We supply tea rooms and kitchen shops, and our customers ask for a traditional copper kettle that is used every day.
We want one new model, with a lid and a spout, for gas rings and charcoal braziers.

1. It holds at least 2.5 litres below the neck.
2. It stands on pan supports and trivets that need a flat of at least 80 mm.
3. Put away, it fits a carton space 240 mm long, 205 mm wide and 205 mm high.
4. Empty, it weighs no more than 1.4 kg.
5. It is lifted and poured with one hand in a cloth, with 40 mm clear for the fingers.
6. Anything moved aside stays where it is left, and moving it doesn't tip the empty kettle.
7. The handle carries three times the weight of the kettle with 2.5 litres in it, without lasting bend. If the handle has a moving joint, wear there mustn't drop the kettle.
8. With the lid off, a hand and brush go in through an opening of at least 95 mm. The lid stays on unaided at 75 degrees of tilt.
9. At that tilt no more than 50 ml stays behind. Scale and leaves over 5 mm stay in the kettle.
10. Ash and dust are kept out of the spout while it stands. Pouring needs no second hand, and the spout can also be left open.
11. With 1 kW going into the water the lid doesn't lift, and no steam jet rises at the hand.
12. No bare copper where water stands. Joints near the flame survive a low water level.
13. We expect 1,500 a year, at a works cost of 110 euros or less, with no more than 20,000 euros of tooling.

The maker is a small copperware shop with spinning lathes and one press. It can't taper tube.

The designer's answer:

**What the numbers ask for**

With 2.5 litres inside and the full 1.4 kg allowance, the kettle weighs 3.9 kg, or 38 N. Three times that is 115 N, so I design the handle for 120 N, 60 N a side. The other hard case is the pour: at 75 degrees the lid must stay in and the body must be nearly empty.

**Where the handle goes**

A grip behind the body needs about 15 mm of bar and 40 mm of finger room. On a kettle some 214 mm long that makes about 270 mm, and the carton allows 240. A fixed arch over the lid stands 246 mm high, and the carton allows 205. So the arch must fold.

It can fold fore and aft or sideways. If the pivot axis runs across the kettle, the body hangs free in the pouring plane, and a second hand has to tip it. I run the axis from back to front, through two lugs on the shoulder in line with the spout. The handle then folds to either side, and when the user tips it, the body must follow.

The pivots are 150 mm above the base, one millimetre below the rim. The crown's underside is at 231 mm and the top of the knob at 182.5, which leaves 48.5 mm for the hand. Folded 104 degrees, the arch rests on the shoulder.

**A body without a seam**

Two cups joined at the belly would need 566 mm of brazing per kettle, right in the flame. I spin the body in one piece from 1 mm copper instead, over a split mandrel that comes out through the neck in segments. Spinning tools also suit the tooling budget better than a set of deep-drawing dies.

The belly is 180 mm across, the flat base 98 mm, and the neck's bore 110 mm. It holds about 2.9 litres to the foot of the neck. The wall covers about 98,000 mm², so at 1 mm it weighs 0.87 kg. At 1.5 mm it would weigh 1.3 kg and leave 0.1 kg for the rest, which is less than the lid alone.

**The spout, and what it leaves behind**

The spout narrows and curves at once, and the shop can't taper tube. I press it in two halves of 0.8 mm copper, parted in the plane of symmetry, and TIG weld the seams. A pressed oval flange laps the belly and is silver-brazed. Soft solder would be easier, but tin melts at 232 °C and a flame reaches this joint when the water is low.

The belly under the spout isn't cut open. It is drilled with 21 holes of 4 mm, which act as the strainer. Their 264 mm² is well above the spout's narrowest passage, which I estimate at 150 mm². The lowest hole's edge is 55 mm up. At 75 degrees of tilt the pool left below it is about 1.1 mm deep, roughly π × 1.1² × 94 = 360 mm³, under half a millilitre. The spout's own swell holds back more, perhaps 20 ml, which runs home when the kettle is righted.

A loose cap on the spout would need a second hand. A hinged brass flap of about 2 g lies on the mouth, and the stream lifts it. Flicked 143 degrees back it is past upright, and rests on a horn on its hinge ear.

**Keeping the arch in place**

A solid copper arch of this shape weighs about 290 g and pulls with some 200 Nmm when it lies level. Two pressed shells of 0.8 mm weigh 68 g, and the whole handle pulls with about 45 Nmm. Both shells come from one tool.

At each pivot a wave washer sits in a gap of 0.75 to 0.8 mm. It is 1.08 mm high when free and has 53 N/mm, so it presses with 17.5 to 14.8 N. It rubs at about 5.5 mm radius, and the rivet's head at about 4.6 mm. Two pivots therefore hold at least 2 × 14.8 × 10.1 × 0.17 = 51 Nmm at a friction of 0.17, and at most 2 × 17.5 × 10.1 × 0.45 = 159 Nmm at 0.45. The solid arch would droop; the hollow one stays. At the crown 159 Nmm is 1.8 N. The empty kettle tips at 11.9 × 49 / 238 = 2.4 N on its whole base, and at 11.9 × 40 / 238 = 2.0 N on a support of only 80 mm. A 0.7 mm gap would press with 20 N and take 2.05 N at the crown, which tips the kettle there. Raising the folded arch also lifts its weight: 25 degrees from upright that takes (159 + 19) / 88.5 = 2.0 N, and the kettle tips at about 2.05 N on 80 mm. The margins are thin both ways.

At 120 N, if the lugs gave no sideways support, the crown would see 60 × 68 = 4,080 Nmm on a section modulus of 131 mm³, or 31 MPa. The lug's foot sees about 45 MPa across its first row of rivet holes. Soft copper gives at around 50 MPa, which would leave the foot only about a tenth to spare. The lugs are therefore of half-hard copper, which gives at about 180 MPa and stays hard at tinning heat.

The pivots are hollow brass rivets with a shoulder that sets the washer's gap, and is turned to suit the lugs' sheet. Through each bore runs a loop of 1.2 mm copper wire, which also passes over the lug and through the leg. If the rivet wears through, the loop still ties leg to lug. A single turn of twist could unwind, so the wire's ends have two, which stop about 4 mm short of the open flap, and the twist is filled with tin. At 60 N each end pulls with 30 N on a seam about 15 mm long and 1 mm wide. That is 2 MPa. Tin creeps at 100 °C, so how long it bears this isn't shown.

**A lid without a catch**

A catch would hold the lid, but it is one more thing to work with a hot cloth. Weight and a deep skirt can do it. The lid weighs about 168 g and its centre of mass is about 1.3 mm above the rim, so on a 55 mm radius it starts to topple only past 88 degrees. Beyond that the skirt should jam. It is 109.2 mm across in the 110 mm neck, so its straight part must exceed √(110² − 109.2²) = 13.2 mm; it has 14.3 mm. A 15 degree lead-in below guides it home.

A steam hole in the crown would blow at the hand. Twelve 3 mm vents in the skirt's flare let steam out sideways under the brim. The rolled edge shades about a fifth of them, which leaves 69 mm². At 1 kW, 0.74 l/s of steam needs about 100 Pa to get through. The lid lifts at 1.65 N / 9,500 mm² = 173 Pa.

The lid's edge is curled over the flare, so the two hold without rivets. The hollow brass knob turns loose on a sleeve that takes the rivet's squeeze.

**Bought parts and order of work**

Plain rivets, the knob's washer and the wave washers are bought. Lugs, handle ends, ear and flap are laser cut, which needs no blanking dies.

All hot joints come before the tin. The spout is welded, gets its ear, and is brazed to the body. The arch is welded and its ends brazed in. On the bench, where the tool reaches both ends, washers and lugs go on, the pivots are rolled over and the wires tied. Then the lugs are riveted to the shoulder. Now the inside is tinned, the lugs' feet are sealed and the wires' twists filled with tin, and the outside is polished and coloured. The flap is pinned last. The lid is built separately.

**Check against the brief**

1. Capacity: met, 2.9 litres.
2. Flat base: met, 98 mm.
3. Carton: met, about 215 × 184 × 183 mm with the handle down.
4. Mass: met, about 1.2 kg.
5. One-handed pour, finger room: met, 48.5 mm.
6. Stays put, doesn't tip: not shown. At an assumed friction of 0.17 to 0.45, raising the arch takes up to 2.0 N at 25 degrees from upright, where the kettle tips at about 2.05 N on a support of only 80 mm; the pivots hold at least 51 Nmm against the arch's 45. Both are close. To be tested, wet and dry; before release the arch must get lighter, so that a weaker washer can hold it.
7. Load: arch and lugs below yield by hand calculation, at 31 MPa of 50 and 45 of 180. The stress in the thin shoulder under the rivets has still to be worked out. The lug's foot and that shoulder are to be tested. So is the wire with its tinned twist, at 60 N and 100 °C.
8. Opening: met, 110 mm. Lid at 75 degrees: met by calculation if it sits home, as it topples only past 88; open if it perches askew.
9. Remainder: about 20 ml, to be tested. Strainer: met, 4 mm.
10. Flap: stays open by its weight while the kettle stands, but falls forward past about 40 degrees of tilt; lifting by the stream is to be tested. It keeps dust out but doesn't seal.
11. Steam: by calculation the lid stays down at 1 kW; it would lift at about 1.3 kW. Whether the steam from the side stays clear of the hand is to be tested.
12. Lining: tin throughout the body and spout, but behind the strainer it can't be wiped, so its cover there is to be tested. Spout joints: met, as silver braze melts above 600 °C. The lugs' tin seals lie above the 2.5 litre level and would melt if the kettle boiled dry, and the tin in the wires' twists might too; the rivets would still carry, but the leaflet must call for retinning before further use.
13. Cost and tooling: not costed. Before release the maker must price the kettle at 1,500 a year against 110 euros, and the tools against 20,000.

Two more weak spots remain. The knob gets hot and needs the cloth, as the handle does. A lid dropped in askew can perch on the rim until it is nudged. It could then fall off in the pour. A skirt that can't catch on the way in can't jam on the way out either. This stays open: the lid needs a catch, or the buyer must be asked whether a leaflet that tells the user to press the lid home before lifting the kettle is enough.

design.py (build123d, millimetres) builds the pieces and their assembly, and ends with product, the parts list, where each made piece names the folder of its shop programs.

FILE: design.py
"""Copper kettle with a swing handle, a drop-in lid and a flap on the spout."""
from functools import cache
from math import cos, pi, radians, sin, tan

from build123d import *


SHEET = 0.8  # spout, flap, handle and lid
PLATE = 2.5  # lugs, handle ends and hinge ear
SEAM_GAP = 0.15  # between pressed halves, filled by the weld
BRAZE_GAP = 0.1
RIVET_PLAY = 0.1

# Body. A run is a chain of lengths and (radius, degrees) arcs.
WALL = 1
BASE_R = 49  # flat base
BELLY = [(32, 60), (100, 30), (300, 8)]
SHOULDER_R, SHOULDER_SLOPE = 30, 26
NECK_R, NECK_FILLET, RIM_Z = 56, 2, 151
STRAINER_D, STRAINER_Z = 4, 81.5
STRAINER_RINGS = [(0, 1), (7, 6), (14, 12), (24.5, 2)]  # (radius, holes); the last two drain and vent the spout's root

# Lid: a dished top whose edge is curled over the flare of a skirt. The flare sits on the rim
LID_R, BEAD_R, BEAD_Z, BEAD_UNDER = 58.5, 1.6, 3.6, 100  # the curl goes so many degrees past upright
LID_RUN = [(BEAD_R, 80), 1.5, (8, -22), 5, (16, 32)]  # bead, brim, shoulder
SKIRT_PLAY, SKIRT_DEPTH = 0.4, 16  # deep enough to cock in the neck, so that it can't topple out
LEAD_IN, LEAD_ANGLE, SKIRT_BEND_R = 9, 15, 2.5  # a taper below that guides it in
CUP_STUB = 10  # the skirt is spun as a cup, and parted from this stub
FLARE_L, FLARE_ANGLE = 4.6, 30  # from the rim up into the bead
VENT_D, VENTS, VENT_PITCH, VENT_UP = 3, 12, 6, 1.7

# Knob: a hollow bud of three lobes that turns loose on a sleeve
KNOB_WALL, KNOB_PLAY, KNOB_CAP_R = 0.5, 0.3, 5
KNOB_BOWL, KNOB_CAP_H = [3, (2, 30), (11.5, 60)], 5.7
LOBES, GROOVE_R, KNOB_TURN = 3, 1, 22
GROOVE = [(4.2, -1), (10, 10.2), (6, 16.8)]  # path of a groove's centre, as (radius, height)
SLEEVE_D, COLLAR = 5.5, (7, 1.3)
KNOB_RIVET_D, KNOB_RIVET_HEAD = 4, (7, 2.4)
KNOB_WASHER = (4.3, 9, 0.8)  # ISO 7089 M4

# Spout, root to mouth: back (x, z), front (x, z)
SPOUT = [
    ((83, 114), (85, 52), 24),
    ((89, 110), (95, 55), 20.5),
    ((92, 110.5), (106.5, 62), 18),
    ((94, 112.5), (117, 77), 15.5),
    ((95, 116), (120, 96), 13),
    ((95.5, 121), (117, 113), 10.5),
    ((95.5, 128), (115, 126), 9),
    ((96, 136), (115.5, 135.5), 8.5),
    ((99, 143), (119, 142), 7.5),
    ((104.5, 149.5), (127.5, 147), 6.5),
]
MOUTH_BACK, MOUTH_SLOPE = (103, 147.5), 5
LIP_X = 123.5  # the lip ends blunt
FLANGE, FLANGE_Z, FLANGE_BEND_R = (26, 33), 82, 1.6  # the root's oval flange, which laps the belly: half its width and height

# Flap and its hinge
PIN_D, PIN_HEAD = 1.4, (2.4, 0.8)  # DIN 660
CURL_R, CURL_ANGLE, HINGE_W, HINGE_PLAY = 0.8, 280, 10, 0.3
FLAP_L, FLAP_TIP, FLAP_NOTCH, FLAP_OPEN = 21.5, (5.5, 60), 2.4, 143
PIN_GRIP, FLAP_LIFT = HINGE_W + 2 * HINGE_PLAY, 0.1
EAR_R, HORN_L = 2.1, 3.6  # the horn stops the open flap
EAR_BACK = [(-3.3, 1.6), (-2.4, -1.2), (-4.6, -4), (0, -7)]  # from the horn down into the spout

# Lugs: the foot is pressed to the shoulder's curve. Places on it are (slope of the shoulder, degrees round the body)
LUG_X, LUG_W, LUG_BEND_R, PIVOT_Z = 70, 18, 2.5, 150
TOE_SLOPE, TOE_CORNER, FOOT_GAP = 54, 6, 0.05  # the toe runs on a little for its rivet, and tin seals the gap
LUG_RIVET_AT = [(35.5, -3.4), (35.5, 3.4), (45.5, 0)]  # a triangle, so that the foot can't rock
LUG_RIVET_D, LUG_RIVET_SINK, LUG_RIVET_TAIL = 3, 5.2, (4.8, 1.5)
LUG_GRIP = PLATE + WALL + 0.15  # the set head spans the hollow of the shoulder

# Pivots: a hollow shouldered rivet, and a light wave washer between lug and handle
WAVE_WASHER, WAVES = (8.2, 14, 0.15), 3  # 1.08 high when free, 53 N/mm
WASHER_GAP = 0.775  # 0.75 to 0.8, so that it presses with 17.5 to 14.8 N
SHOULDER_D, PIVOT_PLAY, TAIL_D, PIVOT_BORE = 7.8, 0.2, 4, 2.4
PIVOT_HEAD, PIVOT_ROLL_R = (10.5, 1.8), 0.9

# Handle: a hollow arch that swells toward the crown. It is seamed from two pressed shells, and shut by two flat ends
END_W, TANG_L = 15, 8
LEG_X, LEG_Z, LEG_T = LUG_X - WASHER_GAP - PLATE / 2, 12.5, PLATE + 2 * (BRAZE_GAP + SHEET)
TANG_W = END_W - LEG_T + 1  # it fills the socket, and its shoulders seat on the shells and cover the mouth
ARCH = [  # crown to the top of one socket: x, height above the pivots, thickness
    (0, 88.5, 15, 16),
    (17, 87.5, 14.5, 15.5),
    (33, 84.5, 13.5, 15),
    (47, 79.5, 12.5, 14),
    (58, 72.5, 11.5, 13.5),
    (65.5, 62.5, 10.5, 13),
    (69, 50, 9.5, 13),
    (69, 38, 8.5, 13.5),
    (LEG_X, 28, 6, 14.5),
    (LEG_X, LEG_Z + TANG_L, LEG_T, END_W),
]
SWING = 103.9  # down to the shoulder

# Wire ties lash each leg to its lug, through the rivet and through the leg. Both alike
WIRE_D, TIE_HOLE, TIE_Z, TIE_BEND_R = 1.2, 1.5, 11, 2.3
TIE_X, TIE_HALF = 70, 6.3  # the loop's middle and half its width
TIE_LOW = (PIVOT_BORE - WIRE_D) / 2  # drawn tight against both holes
TIE_SPAN = TIE_Z - (TIE_HOLE - WIRE_D) / 2 - TIE_LOW
TWIST_R, TWIST_PITCH, TWIST_TURNS = 0.7, 6, 2  # a third turn would reach the open flap


def run(start, heading, moves):
    """A chain of tangent lines and arcs."""
    with BuildLine() as chain:
        at, way = Vector(start), Vector(1, 0).rotate(Axis.Z, heading)
        for move in moves:
            edge = JernArc(at, way, *move) if isinstance(move, tuple) else Line(at, at + way * move)
            at, way = edge @ 1, edge % 1
    return chain.wire()


def beside(edge, at, by):
    return edge @ at + (edge % at).rotate(Axis.Z, 90) * by


def wall_of(line, thickness):
    """The section of a sheet that lies to the left of a run."""
    with BuildLine() as wall:
        add(line)
        for edge in line.order_edges():
            points = [beside(edge, at, thickness) for at in (0, 0.5, 1)]
            if edge.geom_type == GeomType.LINE:
                Line(*points[::2])
            else:
                ThreePointArc(*points)
        for end in (0, 1):
            Line(line @ end, beside(line, end, thickness))
    return Face(wall.wire())


def headings(rows):
    """The way that a line through rows of (x, z) takes at each of them."""
    chords = [Vector(b[0] - a[0], 0, b[1] - a[1]).normalized() for a, b in zip(rows, rows[1:])]
    return [(a + b).normalized() for a, b in zip([chords[0], *chords], [*chords, chords[-1]])]


def body_line():
    """The outside of the body, from the middle of the base to the rim."""
    belly = [BASE_R, *BELLY, (SHOULDER_R, 180 - SHOULDER_SLOPE - sum(angle for _, angle in BELLY))]
    slope = radians(SHOULDER_SLOPE)
    cone = ((run((0, 0), 0, belly) @ 1).X - NECK_R - NECK_FILLET * (1 - sin(slope))) / cos(slope)
    shoulder = [*belly, cone, (NECK_FILLET, SHOULDER_SLOPE - 90)]
    return run((0, 0), 0, [*shoulder, RIM_Z - (run((0, 0), 0, shoulder) @ 1).Y])


def belly_form(grown):
    """The body as a solid up to its shoulder, grown all round."""
    line = run((0, -grown), 0, [BASE_R, *((radius + grown, angle) for radius, angle in [*BELLY, (SHOULDER_R, 80)])])
    with BuildPart() as solid:
        with BuildSketch(Plane.YZ):
            with BuildLine():
                add(line)
                Polyline(line @ 1, (0, (line @ 1).Y), line @ 0)
            make_face()
        revolve(axis=Axis.Z)
    return solid.part


def lid_line(curled=True):
    """The outside of the lid's top, from its edge to the middle of the crown, with the rim at 0."""
    bead = (LID_R, BEAD_Z)
    moves = [*LID_RUN, (run(bead, 90, LID_RUN) @ 1).X]
    if curled:
        return run(run(bead, -90, [(BEAD_R, -BEAD_UNDER)]) @ 1, 90 - BEAD_UNDER, [(BEAD_R, BEAD_UNDER), *moves])
    drop = radians(BEAD_UNDER) * (BEAD_R - SHEET / 2)
    return run((LID_R, BEAD_Z - drop), 90, [drop, *moves])


def cup_line():
    """The outside of the skirt's cup from the middle of its bottom to the flare's edge, with the rim at 0."""
    taper, lean, flare = LEAD_IN + CUP_STUB, radians(LEAD_ANGLE), radians(FLARE_ANGLE)
    corner, low, high = (SKIRT_BEND_R * tan(radians(angle) / 2) for angle in (90 - LEAD_ANGLE, LEAD_ANGLE, FLARE_ANGLE))
    return run((0, -SKIRT_DEPTH - taper), 0, [
        NECK_R - WALL - SKIRT_PLAY - taper * tan(lean) - corner, (SKIRT_BEND_R, 90 - LEAD_ANGLE),
        taper / cos(lean) - corner - low, (SKIRT_BEND_R, LEAD_ANGLE),
        SKIRT_DEPTH - SKIRT_PLAY / tan(flare) - low - high, (SKIRT_BEND_R, -FLARE_ANGLE),
        SKIRT_PLAY / sin(flare) - high + FLARE_L])


def on_foot(slope, turn=0):
    """A place on the top of a lug's foot, with z square to it."""
    return Rot(0, 0, turn) * Pos(SHOULDER.X, 0, SHOULDER.Y) * Rot(0, slope, 0) * Pos(0, 0, SHOULDER_R + FOOT_GAP + PLATE)


# Places that follow from the sizes
CROWN_Z = RIM_Z + (lid_line() @ 1).Y
VENT_PLACES = [Rot(0, 0, 90 + VENT_PITCH * (k - (VENTS - 1) / 2)) * Pos(NECK_R - WALL, 0, 0) * Rot(0, 90 + FLARE_ANGLE, 0) * Pos(-VENT_UP, 0, 0)
               for k in range(VENTS)]
KNOB_R, KNOB_SEAM_Z, _ = run((0, 0), 0, KNOB_BOWL) @ 1
KNOB_H = KNOB_SEAM_Z + KNOB_CAP_H
SLEEVE_H = round(COLLAR[1] + KNOB_H + KNOB_PLAY, 1)
_belly = run((0, 0), 0, [BASE_R, *BELLY])
SHOULDER = _belly @ 1 + (_belly % 1).rotate(Axis.Z, 90) * SHOULDER_R  # the centre of its curve
LUG_RIVETS = [on_foot(slope, side + turn) for side in (0, 180) for slope, turn in LUG_RIVET_AT]
STRAINER = [Plane.YZ.offset((_belly @ 1).X).location * Pos(0, STRAINER_Z) * place
            for ring in STRAINER_RINGS for place in PolarLocations(*ring, 90).local_locations]
MOUTH = Pos(MOUTH_BACK[0], 0, MOUTH_BACK[1]) * Rot(0, MOUTH_SLOPE, 0)
HINGE = MOUTH * Pos(0, 0, CURL_R + SHEET + FLAP_LIFT)


def make_body():
    with BuildPart() as body:
        with BuildSketch(Plane.YZ):
            add(wall_of(body_line(), WALL))
        revolve(axis=Axis.Z)
        with Locations(*STRAINER):
            Cylinder(STRAINER_D / 2, 4 * PLATE, mode=Mode.SUBTRACT)
        with Locations(*LUG_RIVETS):
            Cylinder((LUG_RIVET_D + RIVET_PLAY) / 2, 4 * PLATE, mode=Mode.SUBTRACT)
    return body.part


def make_lid(curled=True):
    with BuildPart() as lid:
        with BuildSketch(Plane.XZ):
            add(wall_of(lid_line(curled), SHEET))
        revolve(axis=Axis.Z)
        Hole((KNOB_RIVET_D + RIVET_PLAY) / 2)
    return lid.part


def make_skirt():
    with BuildPart() as skirt:
        with BuildSketch(Plane.XZ):
            add(wall_of(cup_line(), SHEET))
        revolve(axis=Axis.Z)
        split(bisect_by=Plane.XY.offset(-SKIRT_DEPTH - LEAD_IN))
        with Locations(*VENT_PLACES):
            Cylinder(VENT_D / 2, 4 * SHEET, mode=Mode.SUBTRACT)
    return skirt.part


def knob_form(keep, inset=0):
    """The cap (top) or the bowl (bottom) of the knob as a solid."""
    flat, *arcs = KNOB_BOWL
    line = run((0, inset), 0, [flat, *((radius - inset, angle) for radius, angle in arcs),
                               KNOB_CAP_H - KNOB_CAP_R, (KNOB_CAP_R - inset, 90), KNOB_R - KNOB_CAP_R])
    with BuildLine(Plane.XZ) as path:
        TangentArc(GROOVE[1], GROOVE[2 if keep == Keep.TOP else 0], tangent=(0, 1 if keep == Keep.TOP else -1))
    with BuildPart() as form:
        with BuildSketch(Plane.XZ):
            with BuildLine():
                add(line)
                Line(line @ 1, line @ 0)
            make_face()
        revolve(axis=Axis.Z)
        split(bisect_by=Plane.XY.offset(KNOB_SEAM_Z), keep=keep)
        with BuildSketch(Plane(path.line @ 0, z_dir=path.line % 0)):
            Circle(GROOVE_R + inset)
        groove = sweep(path=path.line, mode=Mode.PRIVATE)
        with PolarLocations(0, LOBES, start_angle=180 / LOBES):
            add(groove, mode=Mode.SUBTRACT)
    return form.part


def make_knob_half(keep):
    with BuildPart() as half:
        add(knob_form(keep))
        add(knob_form(keep, KNOB_WALL), mode=Mode.SUBTRACT)
        Hole((SLEEVE_D + KNOB_PLAY) / 2)
    return half.part


def make_sleeve():
    """It takes the rivet's squeeze, and the knob stands on its collar."""
    with BuildPart() as sleeve:
        Cylinder(COLLAR[0] / 2, COLLAR[1], align=(Align.CENTER, Align.CENTER, Align.MIN))
        Cylinder(SLEEVE_D / 2, SLEEVE_H, align=(Align.CENTER, Align.CENTER, Align.MIN))
        Hole((KNOB_RIVET_D + RIVET_PLAY) / 2)
    return sleeve.part


def spout_form(inset=0):
    """The near half of the spout as a solid of half-oval sections, before root and mouth are trimmed."""
    backs, fronts, _ = zip(*SPOUT)
    sections = []
    for ((bx, bz), (fx, fz), half), back_way, front_way in zip(SPOUT, headings(backs), headings(fronts)):
        back, front, out = Vector(bx, 0, bz), Vector(fx, 0, fz), Vector(0, inset - half, 0)
        back += back_way.rotate(Axis.Y, 90) * inset
        front += front_way.rotate(Axis.Y, -90) * inset
        turns = [k * pi / 8 for k in range(9)]
        oval = [(back + front) / 2 + (back - front) / 2 * cos(a) + out * sin(a) for a in turns]
        sections.append(Wire([Edge.make_spline(oval, [out, -out], parameters=turns, scale=False), Edge.make_line(front, back)]))
    return Solid.make_loft(sections)


@cache
def flanged_form(inset=0):
    """The near half of the spout, blended into a skin that lies on the belly."""
    with BuildPart() as form:
        add(belly_form(BRAZE_GAP + SHEET - inset))
        split(bisect_by=Plane.XZ)
        split(bisect_by=Plane.YZ.offset(LUG_X))
        add(spout_form(inset))
        fillet(form.edges(Select.NEW), FLANGE_BEND_R + inset)
    return form.part


@cache
def make_spout_near():
    with BuildPart() as scrap:
        add(belly_form(2 * SHEET))
        with BuildSketch(Plane.YZ):
            with Locations((0, FLANGE_Z)):
                Ellipse(*FLANGE)
        extrude(amount=LIP_X, mode=Mode.SUBTRACT)
    with BuildPart() as half:
        add(flanged_form())
        add(scrap.part, mode=Mode.SUBTRACT)
        add(flanged_form(SHEET), mode=Mode.SUBTRACT)
        split(bisect_by=Plane(MOUTH), keep=Keep.BOTTOM)
        split(bisect_by=Plane.YZ.offset(LIP_X), keep=Keep.BOTTOM)
        split(bisect_by=Plane.XZ.offset(SEAM_GAP / 2))
    return half.part


def make_spout_far():
    return mirror(make_spout_near(), Plane.XZ)


def ear_outline():
    """About the hinge pin. The open flap leans on the horn; the foot lies along the back of the spout."""
    spout = (HINGE.inverse() * split(spout_form(), Plane(MOUTH), Keep.BOTTOM)).rotate(Axis.X, -90).faces().sort_by(Axis.Z)[0]
    horn = [Vector(along, -CURL_R).rotate(Axis.Z, FLAP_OPEN) for along in (0, HORN_L)]
    with BuildSketch() as outline:
        Circle(EAR_R)
        Polygon(*horn, *EAR_BACK, align=None)
        add(spout, mode=Mode.SUBTRACT)
    return outline.sketch


def make_ear():
    outline = ear_outline()
    with BuildPart() as ear:
        with BuildSketch():
            add(outline)
            Circle((PIN_D + RIVET_PLAY) / 2, mode=Mode.SUBTRACT)
        extrude(amount=PLATE / 2, both=True)
    return ear.part


def flap_outline(tab=0):
    """The leaf from the hinge line to its tip, with a length of tab for each knuckle."""
    notch = PLATE / 2 + HINGE_PLAY
    with BuildSketch() as outline:
        with BuildLine():
            Polyline((FLAP_NOTCH, 0), (FLAP_NOTCH, notch), (-tab, notch), (-tab, HINGE_W / 2), (FLAP_NOTCH, HINGE_W / 2))
            tip = JernArc((FLAP_L, 0), (0, 1), *FLAP_TIP)
            TangentArc(tip @ 1, (FLAP_NOTCH, HINGE_W / 2), tangent=tip % 1)
            mirror(about=Plane.XZ)
        make_face()
    return outline.sketch


def make_flap():
    outline = flap_outline()
    with BuildPart() as flap:
        with BuildSketch(Plane.XY.offset(-CURL_R - SHEET)):
            add(outline)
        extrude(amount=SHEET)
        revolve(flap.faces().sort_by(Axis.X)[:2], Axis.Y, CURL_ANGLE)
    return flap.part


def lug_form(grown=0):
    """What lies behind a lug: an upright wall, blended into the shoulder."""
    with BuildPart() as form:
        with Locations((0, 0, SHOULDER.Y)):
            Torus(SHOULDER.X, SHOULDER_R + FOOT_GAP + grown, rotation=(0, 0, 180))
        with Locations((LUG_X + grown, 0, SHOULDER.Y)):
            Box(LUG_X, 2 * LUG_X, LUG_X, align=(Align.MAX, Align.CENTER, Align.MIN))
        with Locations((LUG_X, 0, PIVOT_Z)):
            Box(2 * LUG_W, 1.5 * LUG_W, 4 * LUG_W, mode=Mode.INTERSECT)
        upright = form.faces().filter_by(Axis.X).sort_by(Axis.X)[1]
        fillet(upright.edges().sort_by(Axis.Z)[0], LUG_BEND_R + PLATE - grown)
    return form.part


def make_lug():
    toe = on_foot(TOE_SLOPE)
    with BuildPart() as lug:
        add(lug_form(PLATE))
        add(lug_form(), mode=Mode.SUBTRACT)
        with BuildSketch(Plane.YZ):
            with Locations((0, PIVOT_Z)):
                Circle(LUG_W / 2)
                Rectangle(LUG_W, PIVOT_Z - (toe * Pos(0, 0, -PLATE)).position.Z, align=(Align.CENTER, Align.MAX))
                Circle((SHOULDER_D + PIVOT_PLAY) / 2, mode=Mode.SUBTRACT)
            fillet(vertices().group_by(Axis.Y)[0], TOE_CORNER)
        extrude(amount=2 * LUG_X, mode=Mode.INTERSECT)
        split(bisect_by=Plane(toe * Rot(0, -90, 0)))
        with Locations(*LUG_RIVETS[:3]):
            CounterSinkHole((LUG_RIVET_D + RIVET_PLAY) / 2, LUG_RIVET_SINK / 2, 2 * PLATE, 90)
    return lug.part


def handle_form(inset=0, wall=0, gap=0):
    """The near half of the arch, solid or with a wall: nearly round at the crown, flattened toward a straight socket at each end."""
    rows = [(-x, *rest) for x, *rest in ARCH[:0:-1]] + ARCH
    with BuildPart() as form:
        for (x, z, thickness, width), way in zip(rows, headings(rows)):
            with BuildSketch(Plane((x, 0, z), x_dir=(0, -1, 0), z_dir=way)):
                SlotOverall(width - 2 * inset, thickness - 2 * inset)
                if wall:
                    SlotOverall(width - 2 * wall, thickness - 2 * wall, mode=Mode.SUBTRACT)
                split(bisect_by=Plane.YZ.offset(gap))
        loft()
        extrude(form.faces().sort_by(Axis.Z)[:2], TANG_L, dir=(0, 0, -1))
    return form.part


def make_handle_shell():
    return handle_form(wall=SHEET, gap=SEAM_GAP / 2)


def make_handle_end():
    with BuildPart() as end:
        with BuildSketch():
            Circle(END_W / 2)
            Rectangle(END_W, LEG_Z, align=(Align.CENTER, Align.MIN))
            Rectangle(TANG_W, LEG_Z + TANG_L, align=(Align.CENTER, Align.MIN))
            Circle((TAIL_D + RIVET_PLAY) / 2, mode=Mode.SUBTRACT)
            with Locations((0, TIE_Z)):
                Circle(TIE_HOLE / 2, mode=Mode.SUBTRACT)
        extrude(amount=PLATE / 2, both=True)
    return end.part


def dome(across, high, z=0, way=1):
    """The half section of a rivet's head."""
    with BuildSketch() as head:
        with BuildLine():
            Polyline((0, z + way * high), (0, z), (across / 2, z))
            TangentArc((0, z + way * high), (across / 2, z), tangent=(1, 0))
        make_face()
    return head.sketch


def make_pivot_rivet(tail=0):
    """The shoulder runs in the lug and sets the washer's gap. With a length of tail: before that is rolled over."""
    shoulder = PLATE + WASHER_GAP
    with BuildPart() as rivet:
        with BuildSketch(Plane.XZ):
            add(dome(*PIVOT_HEAD))
            Rectangle(SHOULDER_D / 2, shoulder, align=(Align.MIN, Align.MAX))
            Rectangle(TAIL_D / 2, shoulder + PLATE + tail, align=(Align.MIN, Align.MAX))
            if not tail:
                with BuildLine():
                    roll = CenterArc((PIVOT_BORE / 2 + PIVOT_ROLL_R, -shoulder - PLATE), PIVOT_ROLL_R, 180, 180)
                    Line(roll @ 1, roll @ 0)
                make_face()
        revolve(axis=Axis.Z)
        Hole(PIVOT_BORE / 2)
    return rivet.part


def make_wave_washer():
    """Bought: drawn as it is squeezed."""
    bore, outside, thickness = WAVE_WASHER
    wave, turns = (WASHER_GAP - thickness) / 2, [radians(angle) for angle in range(0, 360, 10)]
    rims = [Edge.make_spline([(d / 2 * cos(a), d / 2 * sin(a), wave + wave * cos(WAVES * a)) for a in turns], periodic=True) for d in (bore, outside)]
    with BuildPart() as washer:
        extrude(Face.make_surface_from_curves(*rims), thickness, dir=(0, 0, 1))
    return washer.part

def make_tie():
    """One loop, with the ends twisted together on its outer side."""
    turns = [k * pi / 4 for k in range(round(8 * TWIST_TURNS) + 1)]
    twist = [(TIE_HALF + WIRE_D + TWIST_PITCH * a / (2 * pi), -TWIST_R * sin(a), TWIST_R * cos(a)) for a in turns]
    side, end = TIE_SPAN / 2 - TIE_BEND_R, 2 * (TIE_HALF - TIE_BEND_R)
    with BuildPart() as tie:
        with BuildLine() as half:
            bow = run((-TIE_HALF, 0), 90, [side, (TIE_BEND_R, -90), end, (TIE_BEND_R, -90)])
            add(bow)
            Spline(bow @ 1, (TIE_HALF + 0.1, 2, TWIST_R / 2), *twist, tangents=(bow % 1, Vector(twist[-1]) - twist[-2]))
        with BuildSketch(Plane.XZ):
            with Locations((-TIE_HALF, 0)):
                Circle(WIRE_D / 2)
        add(sweep(path=half.wire()).rotate(Axis.X, 180))
    return tie.part


def make_rivet(d, grip, head):
    """Bought: a round-head rivet as set."""
    with BuildPart() as rivet:
        with BuildSketch(Plane.XZ):
            Rectangle(d / 2, grip, align=(Align.MIN, Align.MAX))
            add([dome(*head), dome(*head, -grip, -1)])
        revolve(axis=Axis.Z)
    return rivet.part

def make_lug_rivet():
    """Bought: a countersunk rivet as set."""
    with BuildPart() as rivet:
        with BuildSketch(Plane.XZ):
            Rectangle(LUG_RIVET_D / 2, LUG_GRIP, align=(Align.MIN, Align.MAX))
            Polygon((0, 0), (0, -LUG_RIVET_SINK / 2), (LUG_RIVET_SINK / 2, 0), align=None)
            add(dome(*LUG_RIVET_TAIL, -LUG_GRIP, -1))
        revolve(axis=Axis.Z)
    return rivet.part


def make_washer(bore, outside, thickness):
    with BuildPart() as washer:
        with BuildSketch():
            Circle(outside / 2)
            Circle(bore / 2, mode=Mode.SUBTRACT)
        extrude(amount=thickness)
    return washer.part


if __name__ == "__main__":
    lug, shell, end, pivot, tie = make_lug(), make_handle_shell(), make_handle_end(), make_pivot_rivet(), make_tie()
    lug_rivet, wave_washer = make_lug_rivet(), make_wave_washer()
    sides = [Rot(0, 0, angle) for angle in (0, 180)]
    knob = Pos(0, 0, CROWN_Z + COLLAR[1]) * Rot(0, 0, KNOB_TURN)
    assembly = Compound(children=[
        make_body(),  # Body-1
        make_spout_near(),  # Spout near half-1
        make_spout_far(),  # Spout far half-1
        HINGE * Rot(90, 0, 0) * make_ear(),  # Hinge ear-1
        HINGE * Rot(0, -FLAP_OPEN, 0) * make_flap(),  # Flap-1
        HINGE * Rot(90, 0, 0) * Pos(0, 0, PIN_GRIP / 2) * make_rivet(PIN_D, PIN_GRIP, PIN_HEAD),  # Hinge pin-1
        *[side * lug for side in sides],  # Lug
        *[place * lug_rivet for place in LUG_RIVETS],  # Lug rivet
        *[side * Pos(0, 0, PIVOT_Z) * shell for side in sides],  # Handle shell
        *[side * Pos(LEG_X, 0, PIVOT_Z) * Plane.YZ.location * end for side in sides],  # Handle end
        *[side * Pos(LUG_X, 0, PIVOT_Z) * Rot(0, -90, 0) * wave_washer for side in sides],  # Wave washer
        *[side * Pos(LUG_X + PLATE, 0, PIVOT_Z) * Rot(0, 90, 0) * pivot for side in sides],  # Pivot rivet
        *[side * Pos(TIE_X, 0, PIVOT_Z + TIE_LOW + TIE_SPAN / 2) * Rot(90, 0, 0) * tie for side in sides],  # Wire tie
        Pos(0, 0, RIM_Z) * make_lid(),  # Lid-1
        Pos(0, 0, RIM_Z) * make_skirt(),  # Lid skirt-1
        Pos(0, 0, CROWN_Z) * make_sleeve(),  # Knob sleeve-1
        knob * make_knob_half(Keep.BOTTOM),  # Knob-1
        knob * make_knob_half(Keep.TOP),  # Knob cap-1
        Pos(0, 0, CROWN_Z - SHEET) * Rot(180, 0, 0) * make_washer(*KNOB_WASHER),  # Knob washer-1
        Pos(0, 0, CROWN_Z + SLEEVE_H) * make_rivet(KNOB_RIVET_D, SLEEVE_H + SHEET + KNOB_WASHER[2], KNOB_RIVET_HEAD),  # Knob rivet-1
    ])

    copper = {"material": "copper", "finish": "#5b3c26 patinated copper"}  # phosphorus-deoxidised C1220
    brass = {"material": "brass C260", "finish": "#5b3c26 patinated brass"}
    product = {
        "name": "Copper kettle with swing handle",
        "yearly": 1500,
        "pieces": {
            "Body": {"folder": "body", **copper, "inside": "tin"},
            "Spout near half": {"folder": "spout_near", **copper},  # tinned inside with the body
            "Spout far half": {"folder": "spout_far", **copper},  # tinned inside with the body
            "Hinge ear": {"folder": "hinge_ear", **copper},
            "Flap": {"folder": "flap", **brass},  # tinned on the face toward the mouth
            "Lug": {"folder": "lug", **copper, "material": "half-hard copper"},  # stays hard at tinning heat
            "Handle shell": {"folder": "handle_shell", **copper},
            "Handle end": {"folder": "handle_end", **copper},
            "Pivot rivet": {"folder": "pivot_rivet", **brass, "set": True},
            "Wire tie": {"folder": "wire_tie", **copper, "set": True},  # the twist is filled with tin
            "Lid": {"folder": "lid", **copper, "inside": "tin", "set": True},
            "Lid skirt": {"folder": "lid_skirt", **copper, "inside": "tin"},
            "Knob": {"folder": "knob", **brass},
            "Knob cap": {"folder": "knob_cap", **brass},
            "Knob sleeve": {"folder": "knob_sleeve", **brass, "material": "brass C360"},
            "Hinge pin": {"bought": "round-head brass rivet DIN 660 1.4 x 12", **brass, "set": True},
            "Knob rivet": {"bought": "round-head copper rivet DIN 660 4 x 25", **copper, "set": True},
            "Knob washer": {"bought": "tinned copper washer 4.3 x 9 x 0.8", "material": "copper", "finish": "tin"},
            # The soft 75 degree head is driven home into a 90 degree countersink, and is drawn so
            "Lug rivet": {"bought": "countersunk copper rivet DIN 661 3 x 6", **copper, "set": True},
            "Wave washer": {"bought": "wave spring washer 8 x 14 x 0.15, for 8 mm shaft, 25 N", "material": "stainless spring steel 301",
                            "finish": "stainless steel", "flexible": True},
        },
        "bodies": {
            "kettle": ["Body-1"],
            "handle": [f"{name}-{k}" for name in ("Handle shell", "Handle end", "Pivot rivet", "Wire tie") for k in (1, 2)],
            "lid": ["Lid-1", "Lid skirt-1", "Knob sleeve-1", "Knob washer-1", "Knob rivet-1"],
            "knob": ["Knob-1", "Knob cap-1"],
            "flap": ["Flap-1", "Hinge pin-1"],
        },
        "joins": [
            ["Spout near half-1", "Spout far half-1", "weld"],  # TIG butt seams, dressed flush
            *[[f"Spout {half} half-1", other, "solder"] for half in ("near", "far") for other in ("Body-1", "Hinge ear-1")],  # silver-brazed by torch in a jig
            ["Handle shell-1", "Handle shell-2", "weld"],  # TIG butt seams, dressed flush; a breather is left until the ends are brazed
            *[[f"Handle end-{k}", f"Handle shell-{j}", "solder"] for k in (1, 2) for j in (1, 2)],  # silver-brazed by torch, lined up on one rod
            ["Lid-1", "Lid skirt-1", "stake"],
            ["Lid skirt-1", "Lid-1", "solder"],  # the tin lining runs into the seam
            ["Knob cap-1", "Knob-1", "solder"],  # silver-brazed by torch
            *[[f"Lug rivet-{k + 1}", "Body-1", "stake"] for k in range(len(LUG_RIVETS))],
            *[[f"Lug-{k}", "Body-1", "solder"] for k in (1, 2)],  # pure tin seals the foot and covers the set heads; the rivets carry
            ["Knob rivet-1", "Knob washer-1", "stake"],  # the set head is tinned over
            ["Hinge pin-1", "Flap-1", "stake"],  # lightly, with shims beside the ear
            *[[f"Pivot rivet-{k}", f"Handle end-{k}", "stake"] for k in (1, 2)],
            *[[f"Wire tie-{k}", f"Handle end-{k}", "tie"] for k in (1, 2)],
        ],
        "joints": [
            {"name": "swing", "type": "hinge", "on": "kettle", "moves": "handle", "at": [0, 0, PIVOT_Z], "axis": [1, 0, 0],
             "range": [-SWING, SWING], "holds_by": ["Wave washer-1", "Handle end-1"]},  # and the same at the other pivot
            # The lid also turns in the neck, and comes out sideways under the raised handle
            {"name": "lid", "type": "slide", "on": "kettle", "moves": "lid", "at": [0, 0, RIM_Z], "axis": [0, 0, 1], "range": [0, 40],
             "after": {"swing": -SWING}, "loose": True},
            {"name": "knob", "type": "hinge", "on": "lid", "moves": "knob", "at": knob.position, "axis": [0, 0, 1]},
            {"name": "flap", "type": "hinge", "on": "kettle", "moves": "flap", "at": HINGE.position, "axis": [0, 1, 0],
             "range": [0, FLAP_OPEN], "holds_by": "hand"},  # its weight keeps it open or shut, and the stream lifts it too
        ],
        "stops": [
            {"joint": "swing", "at": SWING, "between": ["Handle shell-1", "Body-1"]},
            {"joint": "swing", "at": -SWING, "between": ["Handle shell-2", "Body-1"]},
            {"joint": "flap", "at": 0, "between": ["Flap-1", "Hinge ear-1"]},
            {"joint": "flap", "at": FLAP_OPEN, "between": ["Flap-1", "Spout near half-1"]},
        ],
        "order": [
            {"put": ["Body-1"]},
            {"group": "spout", "steps": [
                {"put": ["Spout far half-1"]},
                {"put": ["Spout near half-1"], "from": [0, -1, 0], "travel": 30},
                {"put": ["Hinge ear-1"], "from": [-1, 0, 1], "travel": 15}]},
            {"put": ["@spout"], "from": [1, 0, 0], "travel": 40},
            {"group": "handle", "steps": [
                {"put": ["Handle shell-2"]},
                {"put": ["Handle shell-1"], "from": [0, -1, 0], "travel": 20},
                {"put": ["Handle end-1", "Handle end-2"], "from": [0, 0, -1], "travel": 15},
                # The pivots are riveted on the bench, where the tool reaches both ends of each rivet
                *[{"put": [f"{name}-{k}"], "from": [way, 0, 0], "travel": 15}
                  for k, way in ((1, 1), (2, -1)) for name in ("Wave washer", "Lug", "Pivot rivet")],
                *[{"put": [f"Wire tie-{k}"], "from": [-way, 0, 0], "travel": 30} for k, way in ((1, 1), (2, -1))]]},
            {"put": ["@handle"], "from": [0, 0, 1], "travel": 40},
            *[{"put": [f"Lug rivet-{k + 1}"], "from": Plane(place).z_dir, "travel": 12} for k, place in enumerate(LUG_RIVETS)],
            {"put": ["Flap-1"], "from": [1, 0, 1], "travel": 15},
            {"put": ["Hinge pin-1"], "from": [0, -1, 0], "travel": 15},
            {"group": "knob", "steps": [
                {"put": ["Knob-1"]},
                {"put": ["Knob cap-1"], "from": [0, 0, 1], "travel": 10}]},
            {"group": "lid", "steps": [
                {"put": ["Lid skirt-1"]},
                {"put": ["Lid-1"], "from": [0, 0, 1], "travel": 10},
                {"put": ["Knob sleeve-1"], "from": [0, 0, 1], "travel": 10},
                {"put": ["@knob"], "from": [0, 0, 1], "travel": 20},
                {"put": ["Knob washer-1"], "from": [0, 0, -1], "travel": 40},
                {"put": ["Knob rivet-1"], "from": [0, 0, 1], "travel": 25}]},
            {"put": ["@lid"], "path": [[0, 0, 28], [0, -150, 0]]},
        ],
        "carries": [{"on": ["Body-1"], "newtons": 29}],  # full of water
        "spec": {
            "size": [214, 180, 246], "grams": 1200,
            "loads": [{"on": "Handle shell-1", "newtons": 120, "way": [0, 0, 1], "at": [0, 0, PIVOT_Z + ARCH[0][1]]}],  # three times the filled weight
            "flows": [{"of": "water", "bar": 0, "in": [0, 0, STRAINER_Z], "out": (MOUTH * Pos(8, 0, -4)).position, "open": {"flap": 0}},
                      {"of": "steam", "bar": 0, "in": [0, 0, RIM_Z], "out": (Pos(0, 0, RIM_Z) * VENT_PLACES[0] * Pos(0, 0, -VENT_D)).position, "open": {"lid": 0}}],
        },
        "show": [
            {"move": {"swing": -SWING}, "seconds": 1.2},
            {"move": {"lid": 40}, "seconds": 0.9},
            {"move": {"lid": 0}, "seconds": 0.9},
            {"move": {"flap": FLAP_OPEN}, "seconds": 0.9},
            {"move": {"swing": 0}, "seconds": 1.2},
            {"move": {"flap": 0}, "seconds": 0.9},
        ],
    }
